Hand-over after the visit to a maker of split air conditioners and small cold rooms.

They need a refrigeration ball valve with an access port for 5/8 in lines, so that a mechanic can isolate part of a plant and connect a gauge to one side, whether the valve is open or shut. They would take 50,000 a year.

**Duty**
- R410A with polyolester oil, 45 bar in either direction, proof test at 67.5 bar, -40 to 120 °C, outdoors under ice and condensation.
- Shut, it must hold 45 bar from either side, and vacuum. It may stay shut for weeks.
- Liquid caught inside must never burst it, open or shut.
- Outward leakage at most 3 g a year.
- It is turned with a 150 mm spanner and at most 40 N on the end. It must survive the same pull against its end positions, and show which way it stands.
- A dragged hose may pull 100 N sideways on the end of the port.

**Fit**
- Copper line to EN 12735-1, 15.88 mm outside, torch brazed on site with a wet rag round the valve. Sockets 15.93 to 16.03 mm bore, at least 11 mm deep.
- Hoses: 1/4 in SAE 45 degree flare, 7/16-20 UNF, with the usual replaceable refrigeration core.
- Some units carry the valve on a flat panel, by two M3 screws 20 mm apart across the pipe. Nothing else may touch the panel.
- Clear passage at least 11 mm.
- As delivered: at most 145 mm long, 45 mm from pipe axis to top, 35 mm to the side, 300 g. It often hangs on the pipe alone.
- It must arrive clean and dry inside.

**Cost**
Aim for 7 euros ex works.

**Shop**
An ordinary valve and fittings maker: sawing, injection moulding, CNC turning and milling, grinding, hot and cold forming, welding, brazing, leak testing. Outside suppliers cover castings, pressings, plating, tube, bar, plastics, rubber, springs and fasteners.

The designer's answer:

Positions are in mm from the ball's centre: x along the pipe, z up the stem.

**What the numbers ask**

1. **Load cases.** Pressure is 4.5 N/mm² in service and 6.75 at test. The spanner gives 40 N × 0.15 m = 6 N m, at the stops or against a stuck ball. The hose gives 100 N at the port's tip. Liquid warming in a closed space is a separate case.

**A ball that seals both ways**

2. **Bore 13 mm, ball 24 mm.** The bore clears the 11 mm target and nearly matches the stubs' 13.5 mm. A 20 mm ball would leave only 0.9 mm between a 14 mm sealing circle and the edge of the bore; 24 mm leaves 4.5 mm before the rims are rounded. The ball floats: line pressure pushes it onto the downstream seat, so either direction works.

3. **Springy PTFE seats.** A solid PTFE ring relies on squeeze alone and loses it as it creeps, and vacuum gives no pressure to help. Each seat therefore stands on a heel at its rim, and its back is coned away by 0.5 mm at the bore. The 1.25 mm lip works like a disc spring and is bent 0.2 mm by the ball. The mouth stands 0.15 mm off until pressure brings the ball onto it. At 45 bar the load is about 4.5 × 214 mm² (a 16.5 mm circle, near the middle of the band) = 960 N, on some 130 mm²: 7.4 MPa. The heel, flat only from 21 to 22.1 mm across, takes at least 960 / 37 mm² = 26 MPa, since pressure also pushes on the seat's own face. PTFE flattens under that and the lip loses some of its room and squeeze, so the heel must be widened and the lip's spring worked out again before release.

4. **A way out for trapped liquid.** A hole in the ball's face would relieve the chamber but make the valve one-way. Instead, a 2 mm vent joins the ball's slot to its bore for the open position. When shut, four notches in each seat lead chamber pressure to the lip, which lifts toward the line. Too much squeeze would prevent this, so pocket depths are held to ±0.02 mm and seat height to ±0.03 mm, giving 0.15 to 0.25 mm.

**Closing the body without a leak path**

5. **One forging and a screwed end sleeve.** Two bolted halves need flanges about 44 mm across. Two 6 mm flanges outside the 31.5 mm barrel add about 75 g, which breaks the 300 g limit. An M27 x 1 sleeve carries the 6.75 × 573 mm² = 3.9 kN end load and sets the seats against a solid shoulder.

6. **TIG weld over the seam.** A gasket there would add an outward leak path, and brazing would heat the whole body beyond what PTFE stands. A weld is local, and water-cooled copper jaws can carry its heat away. Leaded brass arc welds poorly, so the seam must be proved by trial.

7. **Forged brass CW617N for the body.** Cut from solid, it needs a block of 37 × 46 × 32 mm, about 0.46 kg, mostly chips. The cost aim and 50,000 a year favour hot forging. The barrel's least wall, beside the seam, is 1.75 mm: 6.75 × 28.75 / (2 × 1.75) = 55 MPa at test.

**Turning it, and keeping the stem in**

8. **Stem fitted from inside.** Its 12 mm flange cannot pass the 8 mm neck bore, so pressure cannot blow it out. At 24.7 mm long it stands upright in the 26 mm chamber during fitting. Two O-rings of 1.5 mm cord are squeezed 0.25 mm, or 17 per cent. A PTFE washer takes the thrust.

9. **Tempered 42CrMo4, zinc plated.** With the ball stuck, 6 N m on the 5.5 mm groove root gives 16 × 6000 / (π × 5.5³) = 184 MPa in shear, too much for brass.

10. **Stops in the neck.** A 2.5 mm spring pin swings 90 degrees in two notches. Each end takes about 6000 / 10 = 600 N, so overload goes into the neck, not the ball. The spanner flats lie along the ball's bore and show its position.

11. **Seal cap.** A forged brass cap on M14 x 1 with its own O-ring keeps ice off the stem and is a second barrier. A fixed lever would leave the stem seals exposed.

**Torch heat and the port**

12. **Copper stubs.** They keep the site joint away from the PTFE: the short stub's socket ends 31 mm beyond the seat's back. Wall is 1.19 mm, and 1.01 mm at the 15.98 mm socket.

13. **Port on the long stub, at x = 37.5.** There it always reads the same side. A port boss on the forging needs about 12 mm more brass barrel, which adds 23 g over copper tube and leaves almost none of the mass allowance. The fitting's 11 mm saddle foot laps the 3.9 mm hole by 3.55 mm all round. Its 9 mm shank has two flats, 7 mm across and 6 mm long, for a second spanner put on from above or below. A plain round shank could not be counter-held, so a mechanic who takes a spanner to a hose could twist the fitting off a line full of refrigerant. A hose pulling along the pipe bends the shank at the flats by 100 × 20.4 / 55 mm³ = 37 MPa.

14. **Port cap and dust plugs.** The knurled cap stops metal to metal on the nose, with an O-ring on the flare. Red LDPE plugs close the sockets.

**Making 50,000 a year**

- Body: hot forged, parted through barrel and neck, 3 degrees of draft, at least 1 mm of stock. The dies have no side punches, so the chamber is bored. Weld face, thread and seat pocket share one chucking.
- End sleeve: turned; thread, shoulder and pocket in one chucking.
- Stubs: cold extruded and expanded in the header, which saves a separate tube expander; the long one is then drilled in a jig.
- Ball: hot forged with two hollows, turned, reamed, slotted, ground, polished, chromium plated. Rounded rims spare the seats.
- Seats and washer: turned from sintered PTFE tube, since PTFE cannot be injection moulded.
- Stem: turned and milled from tempered bar, drilled, plated.
- Seal cap: hot forged, then bored and tapped.
- Access fitting and cap: free-cutting C360 bar, the cap from rod drawn with its knurl. The fitting's two flats cost a milling cut.
- Dust plugs: injection moulded with draft.
- Bought: O-rings, spring pin, valve core, brazing rings, filler wire.

**Heat first, seals after, then one cooled weld**

1. Silver braze the long stub to the body, the fitting to that stub, and the short stub to the sleeve. Pickle, wash, dry.
2. Lay in the first seat. Bring the stem, with washer and oiled O-rings, through the chamber and up the neck. Press in the stop pin.
3. Turn the stem to shut and slide the ball's slot over the tang.
4. Put the second seat in the sleeve and screw the sleeve to its shoulder.
5. Open the ball, clamp the cooling jaws, pass cold gas through and weld.
6. Proof test the shell with the port plugged, since the core is rated for 60 bar. Fit the core, then leak test joints and seats, both ways.
7. Fit the cap seal, both caps and the plugs.

**Check against the brief**

| Target | Verdict |
|---|---|
| 45 bar, 67.5 bar test | Shell to be tested: barrel 55 MPa, tube 42, socket 6.75 × 17 / (2 × 1.01) = 57; brazing softens the copper. The bought core goes in after that test: its 60 bar is a working pressure, 60 / 45 = 1.33 times that of service, but its maker must still confirm that it stands 67.5 bar |
| Shut tight both ways, and under vacuum | To be tested once the heel is wider; without pressure only the narrow lip touches |
| Weeks shut | To be tested once the heel is wider; hot creep may exceed the lips' spring, leaving line pressure alone to seal |
| Trapped liquid | To be tested once the heel is wider, which stiffens the lip; with the present heel, estimated lift at about 15 bar over the line when new, more at greatest squeeze |
| -40 to 120 °C; ice and condensation; 3 g a year | To be tested |
| 40 N on the spanner | Met by calculation: 960 N along the pipe presses the seat's sloping face with 1330 N; × 0.1 × 10.5 mm = 1.4 N m, about 2 N m with washer and O-rings |
| Same pull at the stops | To be tested; pin shear 600 / 3.0 mm² = 200 MPa |
| Shows its position | Only with the cap off, when the flats can be seen; the buyer must still say whether that is enough |
| 100 N on the port | To be tested; braze 100 × 23.4 / 129 mm³ = 18 MPa, but the copper round the foot is unproved |
| Site brazing | To be tested, with a wet rag |
| Sockets | Met: 15.98 mm bore, 12.5 mm deep |
| Hose and core | Met: 7/16-20 flare, standard core chamber |
| Panel | Met: two M3 at 20 mm; the weld bead clears it by 0.8 mm |
| Passage | Met: 13 mm |
| Length, height, side | Met: 130.2, 38.2 and 31.3 mm |
| Mass | Met: about 270 g |
| Clean and dry | To be tested; both sockets are plugged |
| 7 euros | Not costed; forging, heading and plain bar work serve it |

Trade-offs, and what they leave open:
- The weld is made with seals in place, so its cooling must be proved with thermocouples, and seat preload cannot be adjusted afterwards.
- Zinc touches chromium in the ball's slot. That is safe only while the inside stays dry, so either the tang is kept free of zinc or the pair is proved in damp refrigerant and oil.

design.py (build123d, millimetres) builds the pieces and their assembly, and ends with product, the parts list, where each made piece names the folder of its shop programs. Its other words: bodies: what moves as one, the first standing still; joins: how the copies of a body hold; joints: a tree, each at 0 in the pose drawn; after: joints that move first; holds_by: the pair that keeps a setting, or hand, or load; flexible: thin and springy; stops: copies that meet at the end of a range; order: each copy with the way it comes from, and how far; show: about six seconds of the product at work; stands: false if it is held, hung or bolted down; mounted: what a wall, door or bench holds; comes_out: pulls right out; yearly: how many are made in a year; spec: the ratings, loads, sizes and flows of such a product; tolerances: datums, sizes and fits that matter, by piece.

FILE: design.py
"""Refrigeration ball valve for 5/8 in pipe, 45 bar, with an access port."""

from math import radians, sqrt, tan

from build123d import *


# x runs along the pipe and z up the stem, both from the ball's centre.
STOCK, DRAFT, BLEND, CHAMFER = 1, 3, 0.8, 0.4
BORE = 13  # through ball, body and sleeve

# Stubs: as wide as 5/8 in refrigeration tube, EN 12735-1, with brazing sockets for that tube
TUBE_D, SOCKET_D, SOCKET_OD, SOCKET_DEPTH, SWELL_L = 15.88, 15.98, 18, 12.5, 5.5
SHORT_END, LONG_END, PORT_X = 55, 72, 37.5
TUBE_BORE, PORT_HOLE = 13.5, 3.9
BRAZE_D, STUB_START = 16, 13  # the stubs' sockets in body and sleeve, and the access fitting's saddle

# Ball and seats
BALL_D, RIM_R = 24, 0.5
SLOT_W, SLOT_FLOOR, VENT_D = 4.1, 9, 2
POCKET_D, SEAT_D, SEAT_BORE, SEAT_FACE, SEAT_BACK = 23, 22.9, 14, 7.3, 11.3
HEEL_D, LIP_ROOM = 21, 0.5  # the seat stands on its heel, and its lip springs into the room behind it
SEAT_SQUEEZE, MOUTH_GAP = 0.2, 0.15  # the lip presses on the ball; the mouth bears only under pressure
POCKET_TOL, SEAT_TOL = 0.02, 0.03  # plus or minus, on the pockets' depths and the seats' height, which set that squeeze
NOTCH_W, NOTCH_DEPTH = 1.5, 1.2  # liquid that is shut in reaches the lip by four notches, and lifts it at about 15 bar

# Body
BARREL_D, SHOULDER_D, BOSS_D = 31.5, 27.8, 23.2
SEAM, SHOULDER_END, BOSS_END = -16.8, 15, 20.5
TAPER_START, TAPER_END, TAPER_BLEND = 3.5, 9.5, 4
NECK_D, NECK_SEAT = 18.5, 18.5
FOOT_L, FOOT_W, FOOT_TAPER, AXIS_HEIGHT = 25.4, 5, 3, 17.4  # the sole stands clear of the weld bead
SLEEVE_THREAD, CAP_THREAD, PITCH = 27, 14, 1  # M27 x 1 and M14 x 1
THREAD_END, CHAMBER_D, CHAMBER_END = -6.5, 26, 6
SEAL_ROOT, STOP_D, STOP_FLOOR, NECK_TOP = 12, 12.7, 26, 28.5
STEM_BORE, RECESS_D, RECESS_TOP = 8, 12.4, 14.2
MOUNT_THREAD, MOUNT_DRILL, MOUNT_SPAN, MOUNT_TAPPED, MOUNT_DRILLED = 3, 2.5, 20, 4.5, 5.5  # M3

# End sleeve
SLEEVE_D, SLEEVE_END = 26, -20.7
RELIEF_D, RELIEF_W = 25.4, 1.6

# Filler metal of the weld and the brazes
BEAD_D, BEAD_W = 33.2, 5
LAND_D = 30.5  # turned clean on body and sleeve under the bead
SLEEVE_RIM, LAND_END = SEAM - BEAD_W / 2, SEAM + BEAD_W / 2
RIPPLES, RIPPLE_R, RIPPLE_DEPTH, RIPPLE_BOW = 80, 0.4, 0.2, 1
BRAZE_LEG, COLLAR_D, COLLAR_BLEND = 1.2, 11.4, 1.4

# Stem, with its washer, O-rings and stop pin
STEM_D, STEM_TOP, FLATS, FLATS_START = 7.94, 34, 6, 29.2
FLANGE_D, FLANGE_BOTTOM, FLANGE_TOP = 12, 12.2, 13.4
TANG_W, TANG_BOTTOM = 4, 9.3
CORD, GROOVE_W, GROOVE_D, GROOVES = 1.5, 2, 5.5, (19, 23)
PIN_D, PIN_L, PIN_WALL, PIN_CHAMFER, PIN_SLOT = 2.5, 12, 0.5, 0.5, 0.3  # ISO 8752
PIN_Z = STOP_FLOOR + PIN_D / 2 + 0.2
WASHER_BORE, WASHER_T = 8.1, RECESS_TOP - FLANGE_TOP

# Seal cap, for an 18 mm spanner; heights from its mouth
CAP_AF, CAP_H, CAP_TURN, CAP_DRAFT, CAP_CORNER = 17.8, 19.7, 14, 1.5, 2
BAND_D, BAND_H, CONE_D, CONE_START, CROWN_D, CROWN_START = 17.6, 1, 21, 10.2, 12.5, 14.6
SEAL_BORE, SEAL_LEAD, SEAL_DEPTH, CAP_TAPPED, CAP_DRILLED = 14.5, 0.25, 2.2, 9, 11
CROWN_BORE, CROWN_DEPTH = 9, 16.2

# Access fitting; heights from the tube's crown
FITTING_D, FITTING_H = 9, 21
SADDLE_D, SADDLE_H, SADDLE_DROP = 11, 1.8, 2  # the foot
PORT_FLATS, PORT_FLATS_START, PORT_FLATS_L = 7, 3, 6  # a second spanner holds the shank while a hose is turned
FLARE_THREAD, FLARE_PITCH, FLARE_START, FLARE_END = 11.11, 1.27, 12, 18.5  # 7/16-20 UNF
FLARE_D, NOSE_D = 9.2, 6.4  # 1/4 in SAE 45 degree flare

# Valve core and its chamber, AHRI 720 with thread 5V1; depths from the fitting's nose
CORE_THREAD, CORE_PITCH, CORE_DRILL, CORE_BORE = 5.3, 0.706, 4.6, 3.9
CORE_TAPPED, CORE_SEAT, CORE_SEAT_END = 8, 9.2, 11.5
CORE_TOP, CORE_THREAD_START, CORE_THREAD_END, CORE_END, CORE_LIFT = 3, 3.5, 5.5, 16, 1.5

# Access cap; heights from its mouth
PORT_CAP_D, PORT_CAP_H, PORT_CAP_NOSE, PORT_CAP_ROUND = 13.6, 11, 12.8, 1.3
KNURL_L, KNURL_TEETH, KNURL_DEPTH = 8.2, 44, 0.25  # drawn into the rod, not rolled on the lathe
PORT_CAP_DEPTH, PIN_ROOM_D, PIN_ROOM = 8.6, 4, 1  # the floor stops on the fitting's nose, clear of the core's pin
GLAND_D, GASKET_BORE, GASKET_CORD = 11.2, 7.5, 1.8  # an O-ring, ISO 3601, between the gland's corner and the flare

# Dust plugs
PLUG_D, PLUG_T = 20.5, 1.6
PLUG_SHANK, PLUG_L, PLUG_WALL, PLUG_DRAFT = 15.95, 8, 1.3, 0.6
RIB_D, RIB_R, RIB_Z = 16.36, 0.7, -3  # the ring that grips the socket

UP = (Align.CENTER, Align.CENTER, Align.MIN)


def slope(degrees):
    return tan(radians(degrees))


def near(shapes, *points):
    """The vertex or edge that lies nearest to each point."""
    return [shapes.sort_by_distance(p)[0] for p in points]


def make_body_forging():
    """Barrel, neck and foot, parted at y = 0, with stock on the faces that are machined."""
    # The dies have no side punches, so the chamber is bored from the solid
    left, right, top, sole = SEAM - 2 * STOCK, BOSS_END + 2 * STOCK, NECK_TOP + STOCK, -AXIS_HEIGHT - 2 * STOCK
    with BuildPart() as forging:
        with BuildSketch() as barrel:
            step = [(SHOULDER_END + BLEND, BOSS_D / 2), (SHOULDER_END, SHOULDER_D / 2)]
            taper = [(TAPER_END, SHOULDER_D / 2), (TAPER_START, BARREL_D / 2)]
            land = [(LAND_END - CHAMFER, BARREL_D / 2), (LAND_END - STOCK, LAND_D / 2 + STOCK), (left, LAND_D / 2 + STOCK)]
            Polygon((left, 0), (right, 0), (right, BOSS_D / 2), *step, *taper, *land, align=None)
            fillet(near(barrel.vertices(), *step), BLEND)
            fillet(near(barrel.vertices(), *taper), TAPER_BLEND)
        revolve(axis=Axis.X)
        with BuildSketch(), Locations(((left + right) / 2, 0)):  # draft on both ends
            Trapezoid(right - left, BARREL_D, 90 - DRAFT, align=(Align.CENTER, Align.MIN))
            mirror(about=Plane.XZ)
        extrude(amount=BARREL_D, both=True, mode=Mode.INTERSECT)
        fillet(forging.edges().filter_by(GeomType.ELLIPSE), BLEND)
        with BuildSketch(Plane.XZ) as neck:
            spigot = CAP_THREAD / 2 + STOCK
            corners = [(NECK_D / 2, NECK_SEAT + STOCK), (spigot, NECK_SEAT + 2.5 * STOCK), (spigot, top)]
            Polygon((0, 0), (NECK_D / 2, 0), *corners, (0, top + spigot * slope(DRAFT)), align=None)
            fillet(near(neck.vertices(), *corners), BLEND)
        revolve()
        fillet(forging.edges(Select.NEW), BLEND)
        with BuildSketch(Plane.XY.offset(sole)):  # the foot
            with BuildLine():
                toe = CenterArc((0, (FOOT_L - FOOT_W) / 2), FOOT_W / 2, 2 * DRAFT, 180 - 4 * DRAFT)
                mirror(about=Plane.XZ)
                for end, way in ((0, -1), (1, 1)):
                    TangentArc(toe @ end, ((toe @ end).X, -(toe @ end).Y), tangent=(toe % end) * way)
            make_face()
        extrude(amount=AXIS_HEIGHT, taper=-FOOT_TAPER)
        fillet(forging.edges(Select.NEW), BLEND)
        with BuildSketch(Plane.YZ):  # draft under the foot
            rise = FOOT_L * slope(DRAFT)
            Polygon((0, sole), (-FOOT_L, sole + rise), (-FOOT_L, sole - STOCK), (FOOT_L, sole - STOCK), (FOOT_L, sole + rise), align=None)
        extrude(amount=FOOT_W, both=True, mode=Mode.SUBTRACT)
    return forging.part


def make_body():
    with BuildPart() as body:
        add(make_body_forging())
        split(bisect_by=Plane.YZ.offset(SEAM))
        split(bisect_by=Plane.YZ.offset(BOSS_END), keep=Keep.BOTTOM)
        chamfer(body.edges().sort_by(Axis.X)[-1], CHAMFER)
        split(bisect_by=Plane.XY.offset(-AXIS_HEIGHT))
        with BuildSketch():  # weld land, sleeve thread, ball chamber, seat pocket and stub socket
            with Locations((SEAM, LAND_D / 2)):
                Rectangle(LAND_END - SEAM, 2 * STOCK, align=Align.MIN)
            Polygon((SEAM, 0), (BOSS_END, 0), (BOSS_END, BRAZE_D / 2), (STUB_START, BRAZE_D / 2), (STUB_START, BORE / 2),
                    (SEAT_BACK, BORE / 2), (SEAT_BACK, POCKET_D / 2), (SEAT_FACE, POCKET_D / 2), (CHAMBER_END, CHAMBER_D / 2),
                    (THREAD_END, CHAMBER_D / 2), (THREAD_END, SLEEVE_THREAD / 2), (SEAM, SLEEVE_THREAD / 2), align=None)
        revolve(axis=Axis.X, mode=Mode.SUBTRACT)
        Cylinder(RECESS_D / 2, RECESS_TOP, align=UP, mode=Mode.SUBTRACT)
        Cylinder(STEM_BORE / 2, STEM_TOP, align=UP, mode=Mode.SUBTRACT)
        with Locations((0, 0, RECESS_TOP)):  # lead-in for the O-rings
            Cone(STEM_BORE / 2 + CHAMFER, STEM_BORE / 2, 2 * CHAMFER, align=UP, mode=Mode.SUBTRACT)
        with BuildSketch(Plane.XZ):  # stop collar, cap thread, seal groove and the cap's seat
            lead = (CAP_THREAD - STOP_D) / 2
            Polygon((0, NECK_TOP), (STOP_D / 2, NECK_TOP), (STOP_D / 2, STOP_FLOOR), (CAP_THREAD / 2, STOP_FLOOR - lead),
                    (CAP_THREAD / 2, NECK_SEAT + GROOVE_W), (SEAL_ROOT / 2, NECK_SEAT + GROOVE_W), (SEAL_ROOT / 2, NECK_SEAT),
                    (NECK_D, NECK_SEAT), (NECK_D, STEM_TOP), (0, STEM_TOP), align=None)
        revolve(mode=Mode.SUBTRACT)
        chamfer(near(body.edges(), (0, NECK_D / 2, NECK_SEAT)), CHAMFER)
        with BuildSketch(Plane.XY.offset(STOP_FLOOR)):  # two notches, in which the stop pin swings 90 degrees
            with PolarLocations(0, 2), Locations((-PIN_D / 2, -PIN_D / 2)):
                Rectangle(STOP_D, STOP_D, align=Align.MIN)
        extrude(amount=NECK_TOP - STOP_FLOOR, mode=Mode.SUBTRACT)
        with Locations(Plane.XY.offset(-AXIS_HEIGHT)), GridLocations(0, MOUNT_SPAN, 1, 2):
            Cylinder(MOUNT_THREAD / 2, MOUNT_TAPPED, align=UP, mode=Mode.SUBTRACT)
            Cylinder(MOUNT_DRILL / 2, MOUNT_DRILLED, align=UP, mode=Mode.SUBTRACT)
    return body.part


def make_end_sleeve():
    nose, root, lead = -SEAT_FACE, SEAM + RELIEF_W, (SLEEVE_THREAD - RELIEF_D) / 2
    with BuildPart() as sleeve:
        with BuildSketch() as section:
            Polygon((SEAM, LAND_D / 2), (SLEEVE_RIM, LAND_D / 2), (SLEEVE_RIM, SLEEVE_D / 2), (SLEEVE_END, SLEEVE_D / 2),
                    (SLEEVE_END, BRAZE_D / 2), (-STUB_START, BRAZE_D / 2), (-STUB_START, BORE / 2), (-SEAT_BACK, BORE / 2),
                    (-SEAT_BACK, POCKET_D / 2), (nose, POCKET_D / 2), (nose, RELIEF_D / 2), (nose - lead, SLEEVE_THREAD / 2),
                    (root, SLEEVE_THREAD / 2), (root, RELIEF_D / 2), (SEAM, RELIEF_D / 2), align=None)
            chamfer(near(section.vertices(), (SLEEVE_END, SLEEVE_D / 2), (nose, POCKET_D / 2)), CHAMFER)
        revolve(axis=Axis.X)
    return sleeve.part


def swell(end, small_d, large_d):
    """Start, middle and end (x, r) of the two arcs that lead into a socket, and their radius."""
    rise = (large_d - small_d) / 2
    points = [(end - SOCKET_DEPTH - SWELL_L * (1 - k), small_d / 2 + rise * k) for k in (0, 0.5, 1)]
    return *points, (SWELL_L**2 + rise**2) / (4 * rise)


def make_stub(end):
    """From the brazed end to the mouth of the socket at x = end."""
    with BuildPart() as stub:
        with BuildSketch() as wall:  # the tube is cold extruded in the header that expands its socket, not cut from drawn tube
            with BuildLine():
                for small_d, large_d in ((TUBE_BORE, SOCKET_D), (TUBE_D, SOCKET_OD)):
                    start, middle, stop, radius = swell(end, small_d, large_d)
                    Line((STUB_START, small_d / 2), start)
                    RadiusArc(start, middle, -radius)
                    RadiusArc(middle, stop, radius)
                    Line(stop, (end, large_d / 2))
                Line((STUB_START, TUBE_BORE / 2), (STUB_START, TUBE_D / 2))
                Line((end, SOCKET_D / 2), (end, SOCKET_OD / 2))
            make_face()
            chamfer(near(wall.vertices(), (end, SOCKET_D / 2)), CHAMFER)
        revolve(axis=Axis.X)
    return stub.part


def make_short_stub():
    return make_stub(SHORT_END)


def make_long_stub():
    with BuildPart() as stub:
        add(make_stub(LONG_END))
        with BuildSketch(Plane.XZ), Locations((PORT_X, 0)):
            Circle(PORT_HOLE / 2)
        extrude(amount=TUBE_D, mode=Mode.SUBTRACT)
    return stub.part


def make_ball():
    """As it stands when shut: the bore along y, the slot along x."""
    with BuildPart() as ball:
        with BuildSketch() as section:
            Circle(BALL_D / 2)
            with Locations((BORE / 2, 0)):
                Rectangle(BALL_D, BALL_D, align=(Align.MIN, Align.CENTER), mode=Mode.INTERSECT)
            fillet(section.vertices().group_by(Axis.X)[0], RIM_R)
        revolve(axis=Axis.Y)
        with Locations((0, 0, SLOT_FLOOR)):
            Box(BALL_D, SLOT_W, BALL_D, align=UP, mode=Mode.SUBTRACT)
        Cylinder(VENT_D / 2, SLOT_FLOOR, align=UP, mode=Mode.SUBTRACT)
    return ball.part


def seat_face():
    """Mouth and lip (r, z) of the seat's hollow face, from the ball's centre."""
    ball_r, lip_r = BALL_D / 2, SEAT_BORE / 2
    return (sqrt(ball_r**2 - (SEAT_FACE - MOUTH_GAP) ** 2), SEAT_FACE), (lip_r, sqrt(ball_r**2 - lip_r**2) - SEAT_SQUEEZE)


def make_seat():
    """A lip seat at its free size, before the ball bends the lip back; the origin is the ball's centre."""
    mouth, lip = seat_face()
    with BuildPart() as seat:
        with BuildSketch(Plane.XZ) as section:
            with BuildLine():
                Polyline(lip, (SEAT_BORE / 2, SEAT_BACK - LIP_ROOM), (HEEL_D / 2, SEAT_BACK), (SEAT_D / 2, SEAT_BACK), (SEAT_D / 2, SEAT_FACE), mouth)
                RadiusArc(mouth, lip, -BALL_D / 2)
            make_face()
            chamfer(near(section.vertices(), (SEAT_D / 2, SEAT_BACK)), CHAMFER)
        revolve()
        with Locations((0, 0, SEAT_FACE)), PolarLocations(0, 2, angular_range=180):  # relief notches
            Box(POCKET_D, NOTCH_W, NOTCH_DEPTH, align=UP, mode=Mode.SUBTRACT)
    return seat.part


def make_stem():
    """As it stands when shut; its flats lie along the ball's bore."""
    with BuildPart() as stem:
        with Locations((0, 0, TANG_BOTTOM)):
            Cylinder(STEM_D / 2, STEM_TOP - TANG_BOTTOM, align=UP)
            Cylinder(FLANGE_D / 2, FLANGE_TOP - TANG_BOTTOM, align=UP)
        chamfer(stem.edges().sort_by(Axis.Z)[-1], 2 * CHAMFER)
        chamfer(stem.edges().sort_by(Axis.Z)[0], CHAMFER)
        with BuildSketch(Plane.XZ), Locations([(GROOVE_D / 2, z) for z in GROOVES]):
            Rectangle(STEM_D, GROOVE_W, align=(Align.MIN, Align.CENTER))
        revolve(mode=Mode.SUBTRACT)
        with BuildSketch(Plane.XY.offset(FLATS_START)), GridLocations(FLATS + STEM_D, 0, 2, 1):
            Rectangle(STEM_D, STEM_D)
        extrude(amount=STEM_TOP - FLATS_START, mode=Mode.SUBTRACT)
        with BuildSketch(Plane.XY.offset(TANG_BOTTOM)), GridLocations(0, TANG_W + FLANGE_D, 1, 2):  # the tang is as long as the flange is wide
            Rectangle(FLANGE_D, FLANGE_D)
        extrude(amount=FLANGE_BOTTOM - TANG_BOTTOM, mode=Mode.SUBTRACT)
        with Locations(Plane.YZ), Locations((0, PIN_Z)):
            Cylinder(PIN_D / 2, FLANGE_D, mode=Mode.SUBTRACT)
    return stem.part


def make_thrust_washer():
    with BuildPart() as washer:
        Cylinder(FLANGE_D / 2, WASHER_T, align=UP)
        Hole(WASHER_BORE / 2)
    return washer.part


def make_seal_cap_forging():
    """Parted below the mouth, which has stock."""
    with BuildPart() as forging:
        with BuildSketch(Plane.XY.offset(-STOCK)):
            RegularPolygon(CAP_AF / 2 + (BAND_H + STOCK) * slope(CAP_DRAFT), 6, major_radius=False)
        extrude(amount=CAP_H + STOCK, taper=CAP_DRAFT)
        fillet(forging.edges().filter_by(lambda edge: edge.length > CAP_H), CAP_CORNER)
        with BuildSketch(Plane.XZ) as section:  # shoulder cone and crown
            crown = [(CROWN_D / 2, CROWN_START), (CROWN_D / 2 - (CAP_H - CROWN_START) * slope(DRAFT), CAP_H)]
            Polygon((0, -STOCK), (CONE_D / 2, -STOCK), (CONE_D / 2, CONE_START), *crown, (0, CAP_H), align=None)
            fillet(near(section.vertices(), crown[0]), CAP_CORNER)
            fillet(near(section.vertices(), crown[1]), BLEND)
        revolve(mode=Mode.INTERSECT)
    return forging.part


def make_seal_cap():
    with BuildPart() as cap:
        add(make_seal_cap_forging())
        with BuildSketch(Plane.XZ):  # the turned band at the mouth, the seal's bore, the thread and room for the stem
            Polygon((0, -STOCK), (CAP_AF, -STOCK), (BAND_D / 2 + 2, BAND_H + 2 * slope(30)), (BAND_D / 2, BAND_H), (BAND_D / 2, 0),
                    (SEAL_BORE / 2 + SEAL_LEAD, 0), (SEAL_BORE / 2, 2 * SEAL_LEAD), (SEAL_BORE / 2, SEAL_DEPTH), (CAP_THREAD / 2, SEAL_DEPTH),
                    (CAP_THREAD / 2, CAP_TAPPED), ((CAP_THREAD - PITCH) / 2, CAP_TAPPED), ((CAP_THREAD - PITCH) / 2, CAP_DRILLED),
                    (CROWN_BORE / 2, CAP_DRILLED), (CROWN_BORE / 2, CROWN_DEPTH), (0, CROWN_DEPTH + CROWN_BORE / 2 * slope(20)), align=None)
        revolve(mode=Mode.SUBTRACT)
    return cap.part


def make_access_fitting():
    nose, lead = FITTING_H, (FLARE_THREAD - FLARE_D) / 2
    with BuildPart() as fitting:
        with BuildSketch(Plane.XZ):
            Polygon((CORE_BORE / 2, -SADDLE_DROP), (SADDLE_D / 2, -SADDLE_DROP), (SADDLE_D / 2, SADDLE_H), (FITTING_D / 2, SADDLE_H + CHAMFER),
                    (FITTING_D / 2, FLARE_START - lead * 2), (FLARE_THREAD / 2, FLARE_START), (FLARE_THREAD / 2, FLARE_END - lead),
                    (FLARE_D / 2, FLARE_END), (FLARE_D / 2, nose - (FLARE_D - NOSE_D) / 2), (NOSE_D / 2, nose),
                    (CORE_THREAD / 2, nose), (CORE_THREAD / 2, nose - CORE_TAPPED), (CORE_DRILL / 2, nose - CORE_TAPPED),
                    (CORE_DRILL / 2, nose - CORE_SEAT), (CORE_BORE / 2, nose - CORE_SEAT_END), align=None)
        revolve()
        with BuildSketch(Plane.YZ), Locations((0, -TUBE_D / 2)):  # the saddle, with a braze gap to the tube
            Circle(BRAZE_D / 2)
        extrude(amount=SADDLE_D, both=True, mode=Mode.SUBTRACT)
        with BuildSketch(Plane.XY.offset(PORT_FLATS_START)), GridLocations(PORT_FLATS + FITTING_D, 0, 2, 1):  # they face along the pipe
            Rectangle(FITTING_D, FITTING_D)
        extrude(amount=PORT_FLATS_L, mode=Mode.SUBTRACT)
    return fitting.part


def knurl_outline():
    """Crests and roots of the access cap's straight knurl."""
    return [tuple(Vector(PORT_CAP_D / 2 - KNURL_DEPTH * (k % 2), 0).rotate(Axis.Z, 180 * k / KNURL_TEETH))[:2] for k in range(2 * KNURL_TEETH)]

def make_access_cap():
    land, recess = PORT_CAP_NOSE / 2, PORT_CAP_DEPTH - GROOVE_W
    with BuildPart() as cap:
        with BuildSketch(Plane.XZ) as section:
            Polygon((FLARE_THREAD / 2, 0), (land, 0), (land + 1, 1), (land + 1, KNURL_L + CHAMFER - 1), (land, KNURL_L + CHAMFER),
                    (land, PORT_CAP_H), (0, PORT_CAP_H), (0, PORT_CAP_DEPTH), (GLAND_D / 2, PORT_CAP_DEPTH),
                    (GLAND_D / 2, recess), (FLARE_THREAD / 2, recess), align=None)
            fillet(near(section.vertices(), (land, PORT_CAP_H)), PORT_CAP_ROUND)
        revolve()
        with Locations((0, 0, PORT_CAP_DEPTH)):
            Cylinder(PIN_ROOM_D / 2, PIN_ROOM, align=UP, mode=Mode.SUBTRACT)
        with BuildSketch():
            Polygon(*knurl_outline(), align=None)
        extrude(amount=PORT_CAP_H, mode=Mode.INTERSECT)
    return cap.part

def make_dust_plug():
    """A cup at its free size that points to -z, with its flange on z = 0."""
    tip, bore = PLUG_SHANK / 2 - PLUG_L * slope(PLUG_DRAFT), PLUG_SHANK / 2 - PLUG_WALL
    floor = [(bore - PLUG_L * slope(PLUG_DRAFT), PLUG_WALL - PLUG_L), (0, PLUG_WALL - PLUG_L)]
    with BuildPart() as plug:
        with BuildSketch(Plane.XZ) as section:
            Polygon((0, -PLUG_L), (tip, -PLUG_L), (PLUG_SHANK / 2, 0), (PLUG_D / 2, 0), (PLUG_D / 2 - PLUG_T * slope(DRAFT), PLUG_T), (bore, PLUG_T), *floor, align=None)
            fillet(near(section.vertices(), (tip, -PLUG_L)), PLUG_WALL)
            fillet(near(section.vertices(), floor[0], (bore, PLUG_T), (PLUG_D / 2, PLUG_T), (PLUG_SHANK / 2, 0)), CHAMFER)
            with Locations((RIB_D / 2 - RIB_R, RIB_Z)):
                Circle(RIB_R)
        revolve()
    return plug.part


def make_o_ring(bore, cord=CORD):
    with BuildPart() as ring:
        Torus((bore + cord) / 2, cord / 2)
    return ring.part


def make_stop_pin():
    """A slotted spring pin as it sits in its hole, the slot in the line of the load."""
    with BuildPart() as pin:
        with Locations((0, 0, -PIN_L / 2)):
            Cylinder(PIN_D / 2, PIN_L)
            chamfer(pin.edges().filter_by(GeomType.CIRCLE), PIN_CHAMFER, PIN_WALL / 2)
            Cylinder(PIN_D / 2 - PIN_WALL, PIN_L, mode=Mode.SUBTRACT)
        with Locations((0, -PIN_D / 2, -PIN_L / 2)):
            Box(PIN_SLOT, PIN_D, PIN_L, mode=Mode.SUBTRACT)
    return pin.part


def make_weld_bead():
    """The TIG filler wire as it is laid over the seam at x = 0, one ripple for each pulse of the arc."""
    toe, lift = BEAD_W / 2, RIPPLE_R - RIPPLE_DEPTH
    with BuildPart() as ripple:
        with BuildLine():
            bow = ThreePointArc((-toe - RIPPLE_R, 0, BARREL_D / 2), (0, -RIPPLE_BOW, BEAD_D / 2 + lift), (toe + RIPPLE_R, 0, BARREL_D / 2))
        with BuildSketch(Plane(bow @ 0, z_dir=bow % 0)):
            Circle(RIPPLE_R)
        sweep()
    with BuildPart() as bead:
        with BuildSketch():
            with BuildLine():
                crown = ThreePointArc((-toe, BARREL_D / 2), (0, BEAD_D / 2), (toe, BARREL_D / 2))
                Polyline(crown @ 0, (-toe, LAND_D / 2), (toe, LAND_D / 2), crown @ 1)
            make_face()
        revolve(axis=Axis.X)
        with Locations([Rot(360 * k / RIPPLES, 0, 0) for k in range(RIPPLES)]):
            add(ripple.part, mode=Mode.SUBTRACT)
    return bead.part


def make_stub_braze():
    """A brazing ring as it has flowed into the corner between a stub and the face z = 0."""
    with BuildPart() as braze:
        with BuildSketch(Plane.XZ):
            Polygon((TUBE_D / 2, 0), (TUBE_D / 2 + BRAZE_LEG, 0), (TUBE_D / 2, BRAZE_LEG), align=None)
        revolve()
    return braze.part


def make_port_braze():
    """A brazing ring as it has flowed round the access fitting's foot, on a tube that lies along x."""
    with BuildPart() as braze:
        Cylinder(TUBE_D / 2, 2 * TUBE_D, rotation=(0, 90, 90))
        Cylinder(COLLAR_D / 2, TUBE_D / 2 + SADDLE_H, align=UP)
        fillet(braze.edges(Select.NEW), COLLAR_BLEND)
        Cylinder(TUBE_D / 2, 2 * TUBE_D, rotation=(0, 90, 90), mode=Mode.SUBTRACT)
        Cylinder(SADDLE_D / 2, TUBE_D, align=UP, mode=Mode.SUBTRACT)
    return braze.part


def make_core_barrel():
    """The bought valve core's fixed part; z = 0 is the fitting's nose."""
    guide, passage, tail, neck, bridge = 0.55, 1.2, 1.6, 2.1, 0.8
    with BuildPart() as barrel:
        with BuildSketch(Plane.XZ):
            Polygon((guide, -CORE_TOP), (neck, -CORE_TOP), (CORE_THREAD / 2, -CORE_THREAD_START), (CORE_THREAD / 2, -CORE_THREAD_END),
                    (neck, -CORE_THREAD_END), (neck, -CORE_SEAT), (CORE_DRILL / 2, -CORE_SEAT), (CORE_BORE / 2, -CORE_SEAT_END),
                    (tail, -CORE_SEAT_END), (tail, -CORE_END), (passage, -CORE_END), (passage, -CORE_TOP - bridge),
                    (guide, -CORE_TOP - bridge), align=None)
        revolve()
        with BuildSketch(Plane.XY.offset(-CORE_TOP)), GridLocations(CORE_THREAD + 2 * bridge, 0, 2, 1):  # the flats that the core key turns
            Rectangle(CORE_THREAD, CORE_THREAD)
        extrude(amount=-2 * bridge, mode=Mode.SUBTRACT)
    return barrel.part


def make_core_pin():
    """Its moving part: head, pin and poppet. The spring is inside the unit."""
    with BuildPart() as pin:
        for d, bottom, length in ((1.8, CORE_LIFT - CORE_TOP, 0.7), (1, -CORE_END, CORE_END - CORE_TOP + CORE_LIFT), (3, -CORE_END - 2, 2)):
            with Locations((0, 0, bottom)):
                Cylinder(d / 2, length, align=UP)
    return pin.part


if __name__ == "__main__":
    centre = Pos(0, 0, AXIS_HEIGHT)
    right, left = centre * Rot(0, 90, 0), centre * Rot(0, -90, 0)
    port = centre * Pos(PORT_X, 0, 0) * Rot(90, 0, 0)
    nose = port * Pos(0, 0, TUBE_D / 2 + FITTING_H)
    seat, plug, ring, braze = make_seat(), make_dust_plug(), make_o_ring(GROOVE_D), make_stub_braze()
    assembly = Compound(children=[
        centre * make_body(),  # Body-1
        centre * make_end_sleeve(),  # End sleeve-1
        centre * Pos(SEAM, 0, 0) * make_weld_bead(),  # Weld filler-1
        centre * make_long_stub(),  # Long stub-1
        centre * Rot(0, 0, 180) * make_short_stub(),  # Short stub-1
        right * Pos(0, 0, BOSS_END) * braze,  # Stub braze ring-1
        left * Pos(0, 0, -SLEEVE_END) * braze,  # Stub braze ring-2
        centre * make_ball(),  # Ball-1
        *[side * seat for side in (right, left)],  # Seat
        centre * make_stem(),  # Stem-1
        centre * Pos(0, 0, FLANGE_TOP) * make_thrust_washer(),  # Thrust washer-1
        *[centre * Pos(0, 0, z) * ring for z in GROOVES],  # Stem O-ring
        centre * Pos(PIN_L / 2, 0, PIN_Z) * Rot(0, 90, 0) * make_stop_pin(),  # Stop pin-1
        centre * Pos(0, 0, NECK_SEAT + GROOVE_W / 2) * make_o_ring(SEAL_ROOT),  # Cap seal-1
        centre * Pos(0, 0, NECK_SEAT) * Rot(0, 0, CAP_TURN) * make_seal_cap(),  # Seal cap-1
        port * Pos(0, 0, TUBE_D / 2) * make_access_fitting(),  # Access fitting-1
        port * make_port_braze(),  # Port braze ring-1
        nose * make_core_barrel(),  # Valve core-1
        nose * make_core_pin(),  # Valve core pin-1
        nose * Pos(0, 0, -GASKET_CORD / 2) * make_o_ring(GASKET_BORE, GASKET_CORD),  # Gasket-1
        nose * Pos(0, 0, -PORT_CAP_DEPTH) * make_access_cap(),  # Access cap-1
        right * Pos(0, 0, LONG_END) * plug,  # Dust plug-1
        left * Pos(0, 0, SHORT_END) * plug,  # Dust plug-2
    ])


def made(folder, material, finish, **more):
    return {"folder": folder, "material": material, "finish": finish, **more}


def thread(male, d, pitch, start, end, axis=(0, 0, 1)):
    return {"male": male, "d": d, "pitch": pitch, "from": [start * a for a in axis], "to": [end * a for a in axis]}


def pocket_depth(side, *datums):
    """A seat pocket's floor, from the face on which body and sleeve meet."""
    face, wall = [SEAM, 0, (SLEEVE_THREAD + LAND_D) / 4], [side * (SEAT_BACK - 1), 0, POCKET_D / 2]
    return {"datums": [face, wall, *datums], "features": [{"at": [side * SEAT_BACK, 0, HEEL_D / 2], "place": POCKET_TOL}]}


def put(copy, way, travel):
    return {"put": [copy], "from": way, "travel": travel}


RIGHT, LEFT, ABOVE, FRONT = (1, 0, 0), (-1, 0, 0), (0, 0, 1), (0, -1, 0)
CENTRE, PORT = (0, 0, AXIS_HEIGHT), (PORT_X, -TUBE_D / 2, AXIS_HEIGHT)
CAP_OFF, PORT_CAP_OFF = 22 * 360, 9 * 360  # the caps leave their threads after 5 and 4 turns and are then lifted off
STEM_DROP = (STEM_TOP + TANG_BOTTOM) / 2 + 0.25
CORE = "refrigeration valve core, thread 5V1, 60 bar, chloroprene and PTFE seals"

product = {
    "name": "Refrigeration ball valve, 5/8 in, 45 bar",
    "yearly": 50000,
    "pieces": {
        "Body": made("body", "brass CW617N", "brass", threads=[thread(False, SLEEVE_THREAD, PITCH, SEAM, THREAD_END, RIGHT), thread(True, CAP_THREAD, PITCH, NECK_SEAT + GROOVE_W, STOP_FLOOR)]),
        "End sleeve": made("end_sleeve", "brass CW617N", "brass", threads=[thread(True, SLEEVE_THREAD, PITCH, SEAM + RELIEF_W, -SEAT_FACE, RIGHT)]),
        "Long stub": made("long_stub", "copper", "copper"),  # both stubs are deoxidised copper Cu-DHP
        "Short stub": made("short_stub", "copper", "copper"),
        "Ball": made("ball", "brass CW617N", "chrome"),
        "Seat": made("seat", "PTFE", "white plastic"),  # modified PTFE, which creeps less
        "Stem": made("stem", "alloy steel 42CrMo4", "zinc steel"),  # from bar that is bought hardened and tempered to 30 HRC
        "Thrust washer": made("thrust_washer", "PTFE", "white plastic"),
        "Seal cap": made("seal_cap", "brass CW617N", "brass", threads=[thread(False, CAP_THREAD, PITCH, SEAL_DEPTH, CAP_TAPPED)]),
        "Access fitting": made("access_fitting", "brass C360", "brass", threads=[thread(True, FLARE_THREAD, FLARE_PITCH, FLARE_START, FLARE_END), thread(False, CORE_THREAD, CORE_PITCH, FITTING_H - CORE_TAPPED, FITTING_H)]),
        "Access cap": made("access_cap", "brass C360", "brass", threads=[thread(False, FLARE_THREAD, FLARE_PITCH, 0, PORT_CAP_DEPTH - GROOVE_W)]),
        "Dust plug": made("dust_plug", "LDPE", "#bb2422 plastic", flexible=True),
        "Stem O-ring": {"bought": f"ORING {GROOVE_D}x{CORD}", "material": "rubber CR"},
        "Cap seal": {"bought": f"ORING {SEAL_ROOT}x{CORD}", "material": "rubber CR"},
        "Gasket": {"bought": f"ORING {GASKET_BORE}x{GASKET_CORD}", "material": "rubber CR"},
        "Stop pin": {"bought": "slotted spring pin ISO 8752 2.5 x 12 A", "material": "stainless spring steel 301", "finish": "stainless steel", "grams": 0.274, "flexible": True},
        "Valve core": {"bought": CORE, "material": "brass", "finish": "nickel", "grams": 0.7, "threads": [thread(True, CORE_THREAD, CORE_PITCH, -CORE_THREAD_END, -CORE_THREAD_START)]},
        "Valve core pin": {"bought": CORE, "material": "brass", "finish": "nickel", "grams": 0.2},
        "Stub braze ring": {"bought": "silver brazing ring Ag 134, 16 x 1.2", "material": "silver braze", "finish": "grey", "grams": 0.35},  # the fillet's weight; 0.2 g more runs into the gap
        "Port braze ring": {"bought": "silver brazing ring Ag 134, 11 x 1", "material": "silver braze", "finish": "grey", "grams": 0.25},
        "Weld filler": {"bought": "TIG filler wire CuSi3, 2 x 165", "material": "silicon bronze", "finish": "brass", "grams": 4.4},
    },
    "bodies": {
        "housing": ["Body-1"],
        "stem": ["Stem-1", "Ball-1", "Stop pin-1", "Stem O-ring-1", "Stem O-ring-2"],  # the ball turns with the tang but floats along its slot
        "seal cap": ["Seal cap-1"],
        "access cap": ["Access cap-1", "Gasket-1"],
        "core pin": ["Valve core pin-1"],
        "right plug": ["Dust plug-1"],
        "left plug": ["Dust plug-2"],
    },
    "joins": [
        # Each "solder" is a silver braze made by torch
        ["Long stub-1", "Body-1", "solder"],
        ["Short stub-1", "End sleeve-1", "solder"],
        ["Access fitting-1", "Long stub-1", "solder"],
        *[["Stub braze ring-1", copy, "solder"] for copy in ("Long stub-1", "Body-1")],
        *[["Stub braze ring-2", copy, "solder"] for copy in ("Short stub-1", "End sleeve-1")],
        *[["Port braze ring-1", copy, "solder"] for copy in ("Access fitting-1", "Long stub-1")],
        ["End sleeve-1", "Body-1", "weld"],  # pulsed TIG; to spare the seals, water-cooled copper jaws clamp barrel, neck and sleeve, and cold gas flows through the open ball
        *[["Weld filler-1", copy, "weld"] for copy in ("End sleeve-1", "Body-1")],
        ["Stop pin-1", "Stem-1", "press"],
    ],
    "joints": [
        {"name": "seal cap", "type": "screw", "on": "housing", "moves": "seal cap", "at": CENTRE, "axis": ABOVE, "pitch": PITCH, "range": [0, CAP_OFF], "comes_out": True},
        {"name": "open", "type": "hinge", "on": "housing", "moves": "stem", "at": CENTRE, "axis": ABOVE, "range": [0, 90], "after": {"seal cap": CAP_OFF}, "holds_by": ["Seat-1", "Ball-1"]},
        {"name": "access cap", "type": "screw", "on": "housing", "moves": "access cap", "at": PORT, "axis": FRONT, "pitch": FLARE_PITCH, "range": [0, PORT_CAP_OFF], "comes_out": True},
        {"name": "core", "type": "slide", "on": "housing", "moves": "core pin", "at": PORT, "axis": [0, 1, 0], "range": [0, CORE_LIFT], "after": {"access cap": PORT_CAP_OFF}, "holds_by": ["Valve core pin-1", "Valve core-1"]},  # the unit's own spring shuts it
        {"name": "right plug", "type": "slide", "on": "housing", "moves": "right plug", "at": CENTRE, "axis": RIGHT, "range": [0, 2 * PLUG_L], "comes_out": True, "holds_by": ["Dust plug-1", "Long stub-1"]},
        {"name": "left plug", "type": "slide", "on": "housing", "moves": "left plug", "at": CENTRE, "axis": LEFT, "range": [0, 2 * PLUG_L], "comes_out": True, "holds_by": ["Dust plug-2", "Short stub-1"]},
    ],
    "stops": [{"joint": "open", "at": at, "between": ["Stop pin-1", "Body-1"]} for at in (0, 90)] + [{"joint": "access cap", "at": 0, "between": ["Access cap-1", "Access fitting-1"]}],
    "order": [
        {"put": ["Body-1"]},
        put("Stub braze ring-1", RIGHT, 10),  # the three rings go on as round wire and melt into their joints before any seal is fitted
        put("Long stub-1", RIGHT, 15),
        put("Port braze ring-1", FRONT, 10),
        put("Access fitting-1", FRONT, 15),  # a pin of the brazing jig holds its bore over the tube's hole
        put("Seat-1", LEFT, 35),
        {"group": "stem", "steps": [{"put": ["Stem-1"]}, put("Thrust washer-1", ABOVE, 25), put("Stem O-ring-1", ABOVE, 20), put("Stem O-ring-2", ABOVE, 20)]},
        {"put": ["@stem"], "path": [[0, 0, -STEM_DROP], [-30, 0, 0]]},  # in through the chamber, then up the neck
        put("Stop pin-1", LEFT, 20),
        put("Ball-1", LEFT, 35),
        {"group": "sleeve", "steps": [{"put": ["End sleeve-1"]}, put("Stub braze ring-2", LEFT, 10), put("Short stub-1", LEFT, 15), put("Seat-2", RIGHT, 15)]},
        put("@sleeve", LEFT, 15),  # screwed to its shoulder by a collet on its rim, which squeezes the seats
        put("Weld filler-1", LEFT, 45),  # fed as wire and melted onto the seam, not slipped on as a ring
        {"put": ["Valve core-1", "Valve core pin-1"], "from": FRONT, "travel": 25},
        put("Cap seal-1", ABOVE, 20),
        put("Seal cap-1", ABOVE, 20),
        {"group": "access cap", "steps": [{"put": ["Access cap-1"]}, put("Gasket-1", (0, 1, 0), 15)]},
        put("@access cap", FRONT, 15),
        put("Dust plug-1", RIGHT, 15),
        put("Dust plug-2", LEFT, 15),
    ],
    "show": [
        {"move": {"right plug": 2 * PLUG_L, "left plug": 2 * PLUG_L}, "seconds": 0.7},
        {"move": {"seal cap": CAP_OFF}, "seconds": 1.3},
        {"move": {"open": 90}, "seconds": 1.2},
        {"move": {"access cap": PORT_CAP_OFF}, "seconds": 0.8},
        {"move": {"core": CORE_LIFT}, "seconds": 0.3},
        {"move": {"core": 0}, "seconds": 0.3},
        {"move": {"open": 0}, "seconds": 1},
        {"move": {"seal cap": 0, "access cap": 0}, "seconds": 1},
    ],
    "tolerances": {
        "Body": pocket_depth(1, [STEM_BORE / 2, 0, NECK_SEAT]),
        "End sleeve": pocket_depth(-1),
        "Seat": {"datums": [[HEEL_D / 2 + CHAMFER, 0, SEAT_BACK], [SEAT_D / 2, 0, SEAT_BACK - 1]],
                 "features": [{"at": [HEEL_D / 2, NOTCH_W, SEAT_FACE], "place": SEAT_TOL}]},  # the hollow face is cut with the front face, and gauged from the heel over a master ball
    },
    "stands": False,
    "mounted": ["Long stub-1", "Short stub-1"],
    "spec": {
        "size": [131, None, 56],
        "grams": 270,
        "mates": [["Access fitting-1", "7/16-20"]],
        "loads": [{"in": copy, "bar": 45} for copy in ("Body-1", "End sleeve-1", "Long stub-1", "Short stub-1", "Access fitting-1")] + [{"joint": "open", "newton_metres": 6}, {"on": "Access cap-1", "newtons": 100, "way": [0, 0, -1]}],
        "flows": [{"of": "refrigerant R410A", "bar": 45, "in": [PLUG_L + 2 - SHORT_END, 0, AXIS_HEIGHT], "out": [LONG_END - PLUG_L - 2, 0, AXIS_HEIGHT], "open": {"open": 90}, "shut": {"open": 0}, "bore": 12},
                  {"of": "refrigerant R410A", "bar": 45, "in": [PORT_X, 0, AXIS_HEIGHT], "out": [PORT_X + 1.8, 1.5 - TUBE_D / 2 - FITTING_H, AXIS_HEIGHT],
                   "open": {"access cap": PORT_CAP_OFF, "core": CORE_LIFT}, "shut": {"access cap": PORT_CAP_OFF, "core": 0}, "bore": 0.5}],
    },
}
